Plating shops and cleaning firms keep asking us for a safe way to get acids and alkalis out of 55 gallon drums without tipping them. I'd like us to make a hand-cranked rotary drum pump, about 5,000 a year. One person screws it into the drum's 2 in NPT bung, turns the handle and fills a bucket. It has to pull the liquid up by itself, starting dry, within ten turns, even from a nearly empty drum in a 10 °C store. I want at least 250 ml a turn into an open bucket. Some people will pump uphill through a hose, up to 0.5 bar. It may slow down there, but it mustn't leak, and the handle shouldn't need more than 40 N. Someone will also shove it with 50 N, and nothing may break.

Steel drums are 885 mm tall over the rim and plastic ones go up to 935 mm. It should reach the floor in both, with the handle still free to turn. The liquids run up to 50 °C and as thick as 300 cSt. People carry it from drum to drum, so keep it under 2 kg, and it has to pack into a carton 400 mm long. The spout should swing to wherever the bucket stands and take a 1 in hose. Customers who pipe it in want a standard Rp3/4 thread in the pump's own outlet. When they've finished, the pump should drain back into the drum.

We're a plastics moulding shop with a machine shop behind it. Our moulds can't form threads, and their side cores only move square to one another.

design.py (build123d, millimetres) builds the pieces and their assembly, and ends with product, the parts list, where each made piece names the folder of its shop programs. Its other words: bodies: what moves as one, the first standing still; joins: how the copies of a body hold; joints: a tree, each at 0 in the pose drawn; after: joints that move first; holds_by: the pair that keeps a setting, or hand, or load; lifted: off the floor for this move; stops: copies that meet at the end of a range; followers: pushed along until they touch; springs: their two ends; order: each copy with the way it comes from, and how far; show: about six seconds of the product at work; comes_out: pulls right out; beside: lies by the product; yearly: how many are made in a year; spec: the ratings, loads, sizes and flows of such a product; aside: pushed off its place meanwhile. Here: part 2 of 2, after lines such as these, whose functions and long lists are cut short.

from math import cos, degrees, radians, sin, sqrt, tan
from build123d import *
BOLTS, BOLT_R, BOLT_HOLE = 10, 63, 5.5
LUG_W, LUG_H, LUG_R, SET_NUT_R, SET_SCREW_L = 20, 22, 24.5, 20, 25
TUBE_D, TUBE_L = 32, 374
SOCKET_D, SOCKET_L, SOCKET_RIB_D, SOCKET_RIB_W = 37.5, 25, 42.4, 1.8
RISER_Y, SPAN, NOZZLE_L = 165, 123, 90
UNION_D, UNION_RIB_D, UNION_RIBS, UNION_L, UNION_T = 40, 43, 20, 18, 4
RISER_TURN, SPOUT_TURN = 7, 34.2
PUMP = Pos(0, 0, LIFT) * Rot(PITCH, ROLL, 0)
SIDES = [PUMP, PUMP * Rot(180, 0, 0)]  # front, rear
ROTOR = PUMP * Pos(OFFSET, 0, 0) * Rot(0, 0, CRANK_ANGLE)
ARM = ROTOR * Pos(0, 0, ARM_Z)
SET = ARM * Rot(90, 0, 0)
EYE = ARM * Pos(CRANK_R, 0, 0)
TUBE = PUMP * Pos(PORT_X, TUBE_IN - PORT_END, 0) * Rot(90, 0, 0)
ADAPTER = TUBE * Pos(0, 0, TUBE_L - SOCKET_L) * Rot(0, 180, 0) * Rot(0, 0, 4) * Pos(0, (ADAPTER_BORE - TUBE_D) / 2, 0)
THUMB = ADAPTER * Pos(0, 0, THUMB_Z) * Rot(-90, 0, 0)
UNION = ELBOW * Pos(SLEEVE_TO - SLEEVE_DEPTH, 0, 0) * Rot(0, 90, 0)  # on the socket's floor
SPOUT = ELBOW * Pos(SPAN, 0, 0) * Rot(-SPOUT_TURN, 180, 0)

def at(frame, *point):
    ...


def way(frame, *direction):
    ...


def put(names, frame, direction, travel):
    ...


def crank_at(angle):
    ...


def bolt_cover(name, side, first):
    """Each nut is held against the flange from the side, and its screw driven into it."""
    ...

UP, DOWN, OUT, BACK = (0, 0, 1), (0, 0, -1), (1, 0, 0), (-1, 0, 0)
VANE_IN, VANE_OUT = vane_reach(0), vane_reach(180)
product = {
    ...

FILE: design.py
    "order": [
        {"put": ["Housing-1"]},
        *bolt_cover("Rear cover-1", SIDES[1], BOLTS + 1),
        {"group": "rotor", "steps": [{"put": ["Rotor-1"]}, put(["Rotor lid-1", "Rotor lid-2"], ROTOR, DOWN, 15), put(["Shaft plug-1"], ROTOR, UP, 30),
                                     put(["Vane spring-1"], ROTOR, OUT, 70), put(["Spring rod-1"], ROTOR, OUT, 70),
                                     put(["Vane-1"], ROTOR, OUT, 45), put(["Vane-2"], ROTOR, BACK, 45)]},
        put(["@rotor"], PUMP, UP, 80),  # fingers hold the vanes in until they are inside the bore
        {"group": "front cover", "steps": [{"put": ["Front cover-1"]}, put(["Shaft seal-1"], PUMP, DOWN, 20)]},
        *bolt_cover("@front cover", SIDES[0], 1),
        {"group": "crank", "steps": [{"put": ["Crank arm-1"]}, put(["Arm nut-1", "Arm nut-2"], ARM, DOWN, 25),
                                     {"group": "grip", "steps": [{"put": ["Grip-1"]}, put(["Grip spindle-1"], EYE, UP, 120), put(["Arm nut-3"], EYE, DOWN, 35)]},
                                     put(["@grip"], EYE, UP, 30)]},
        put(["@crank"], ARM, UP, 40),
        {"group": "set screw", "steps": [{"put": ["Set screw-1"]}, put(["Lock nut-1"], SET, DOWN, SET_SCREW_L)]},
        put(["@set screw"], SET, UP, SET_SCREW_L),
        {"group": "top tube", "steps": [{"put": ["Bung adapter-1"]}, put(["Adapter nut-1"], ADAPTER, UP, 20), put(["Suction tube-1"], TUBE, UP, TUBE_L), put(["Thumbscrew-1"], THUMB, UP, 20)]},
        put(["@top tube"], TUBE, UP, 20),
        put(["Outlet elbow-1"], PUMP, (0, 1, 0), 20),
        {"group": "spout", "steps": [{"put": ["Spout-1"]}, put(["Union nut-1"], UNION, DOWN, 35),
                                     {**put(["Union collar-1"], UNION, DOWN, 25), "aside": {"Union nut-1": way(UNION, 0, 0, UNION_L)}}, put(["O-ring-1"], UNION, DOWN, 15)]},
        put(["@spout"], UNION, UP, 25),
        {"put": ["Suction tube-2", "Suction tube-3", "Strainer-1"], "from": UP, "travel": 50},
    ],
    "show": [{"move": {"union nut": 90}, "seconds": 0.6}, {"move": {"swivel": SPOUT_TURN}, "seconds": 0.6}, {"move": {"union nut": 0}, "seconds": 0.6},
             {"move": {"crank": 1440, "grip": 1440}, "seconds": 4.5, "steady": True}],
    "beside": ["Suction tube-2", "Suction tube-3", "Strainer-1"],
    "spec": {
        "mates": [["Bung adapter-1", "2 NPT"], ["Housing-1", "G3/4"]],
        "work": [{"drive": "crank", "by": "hand", "out": "vane 1", "travel": VANE_OUT - VANE_IN}],
        "loads": [{"joint": "crank", "newtons": 50}, {"joint": "depth", "newtons": 100}, {"in": "Housing-1", "bar": 0.5}],
        "flows": [{"of": "water", "bar": 0.5, "in": at(TUBE, 0, 0, TUBE_L - SOCKET_L), "out": at(SPOUT, 0, NOZZLE_L - 20, 0),
                   "open": crank_at(270), "shut": crank_at(180)}],  # pointing down, the crank lets the pump drain; level, it holds the prime
    },
}
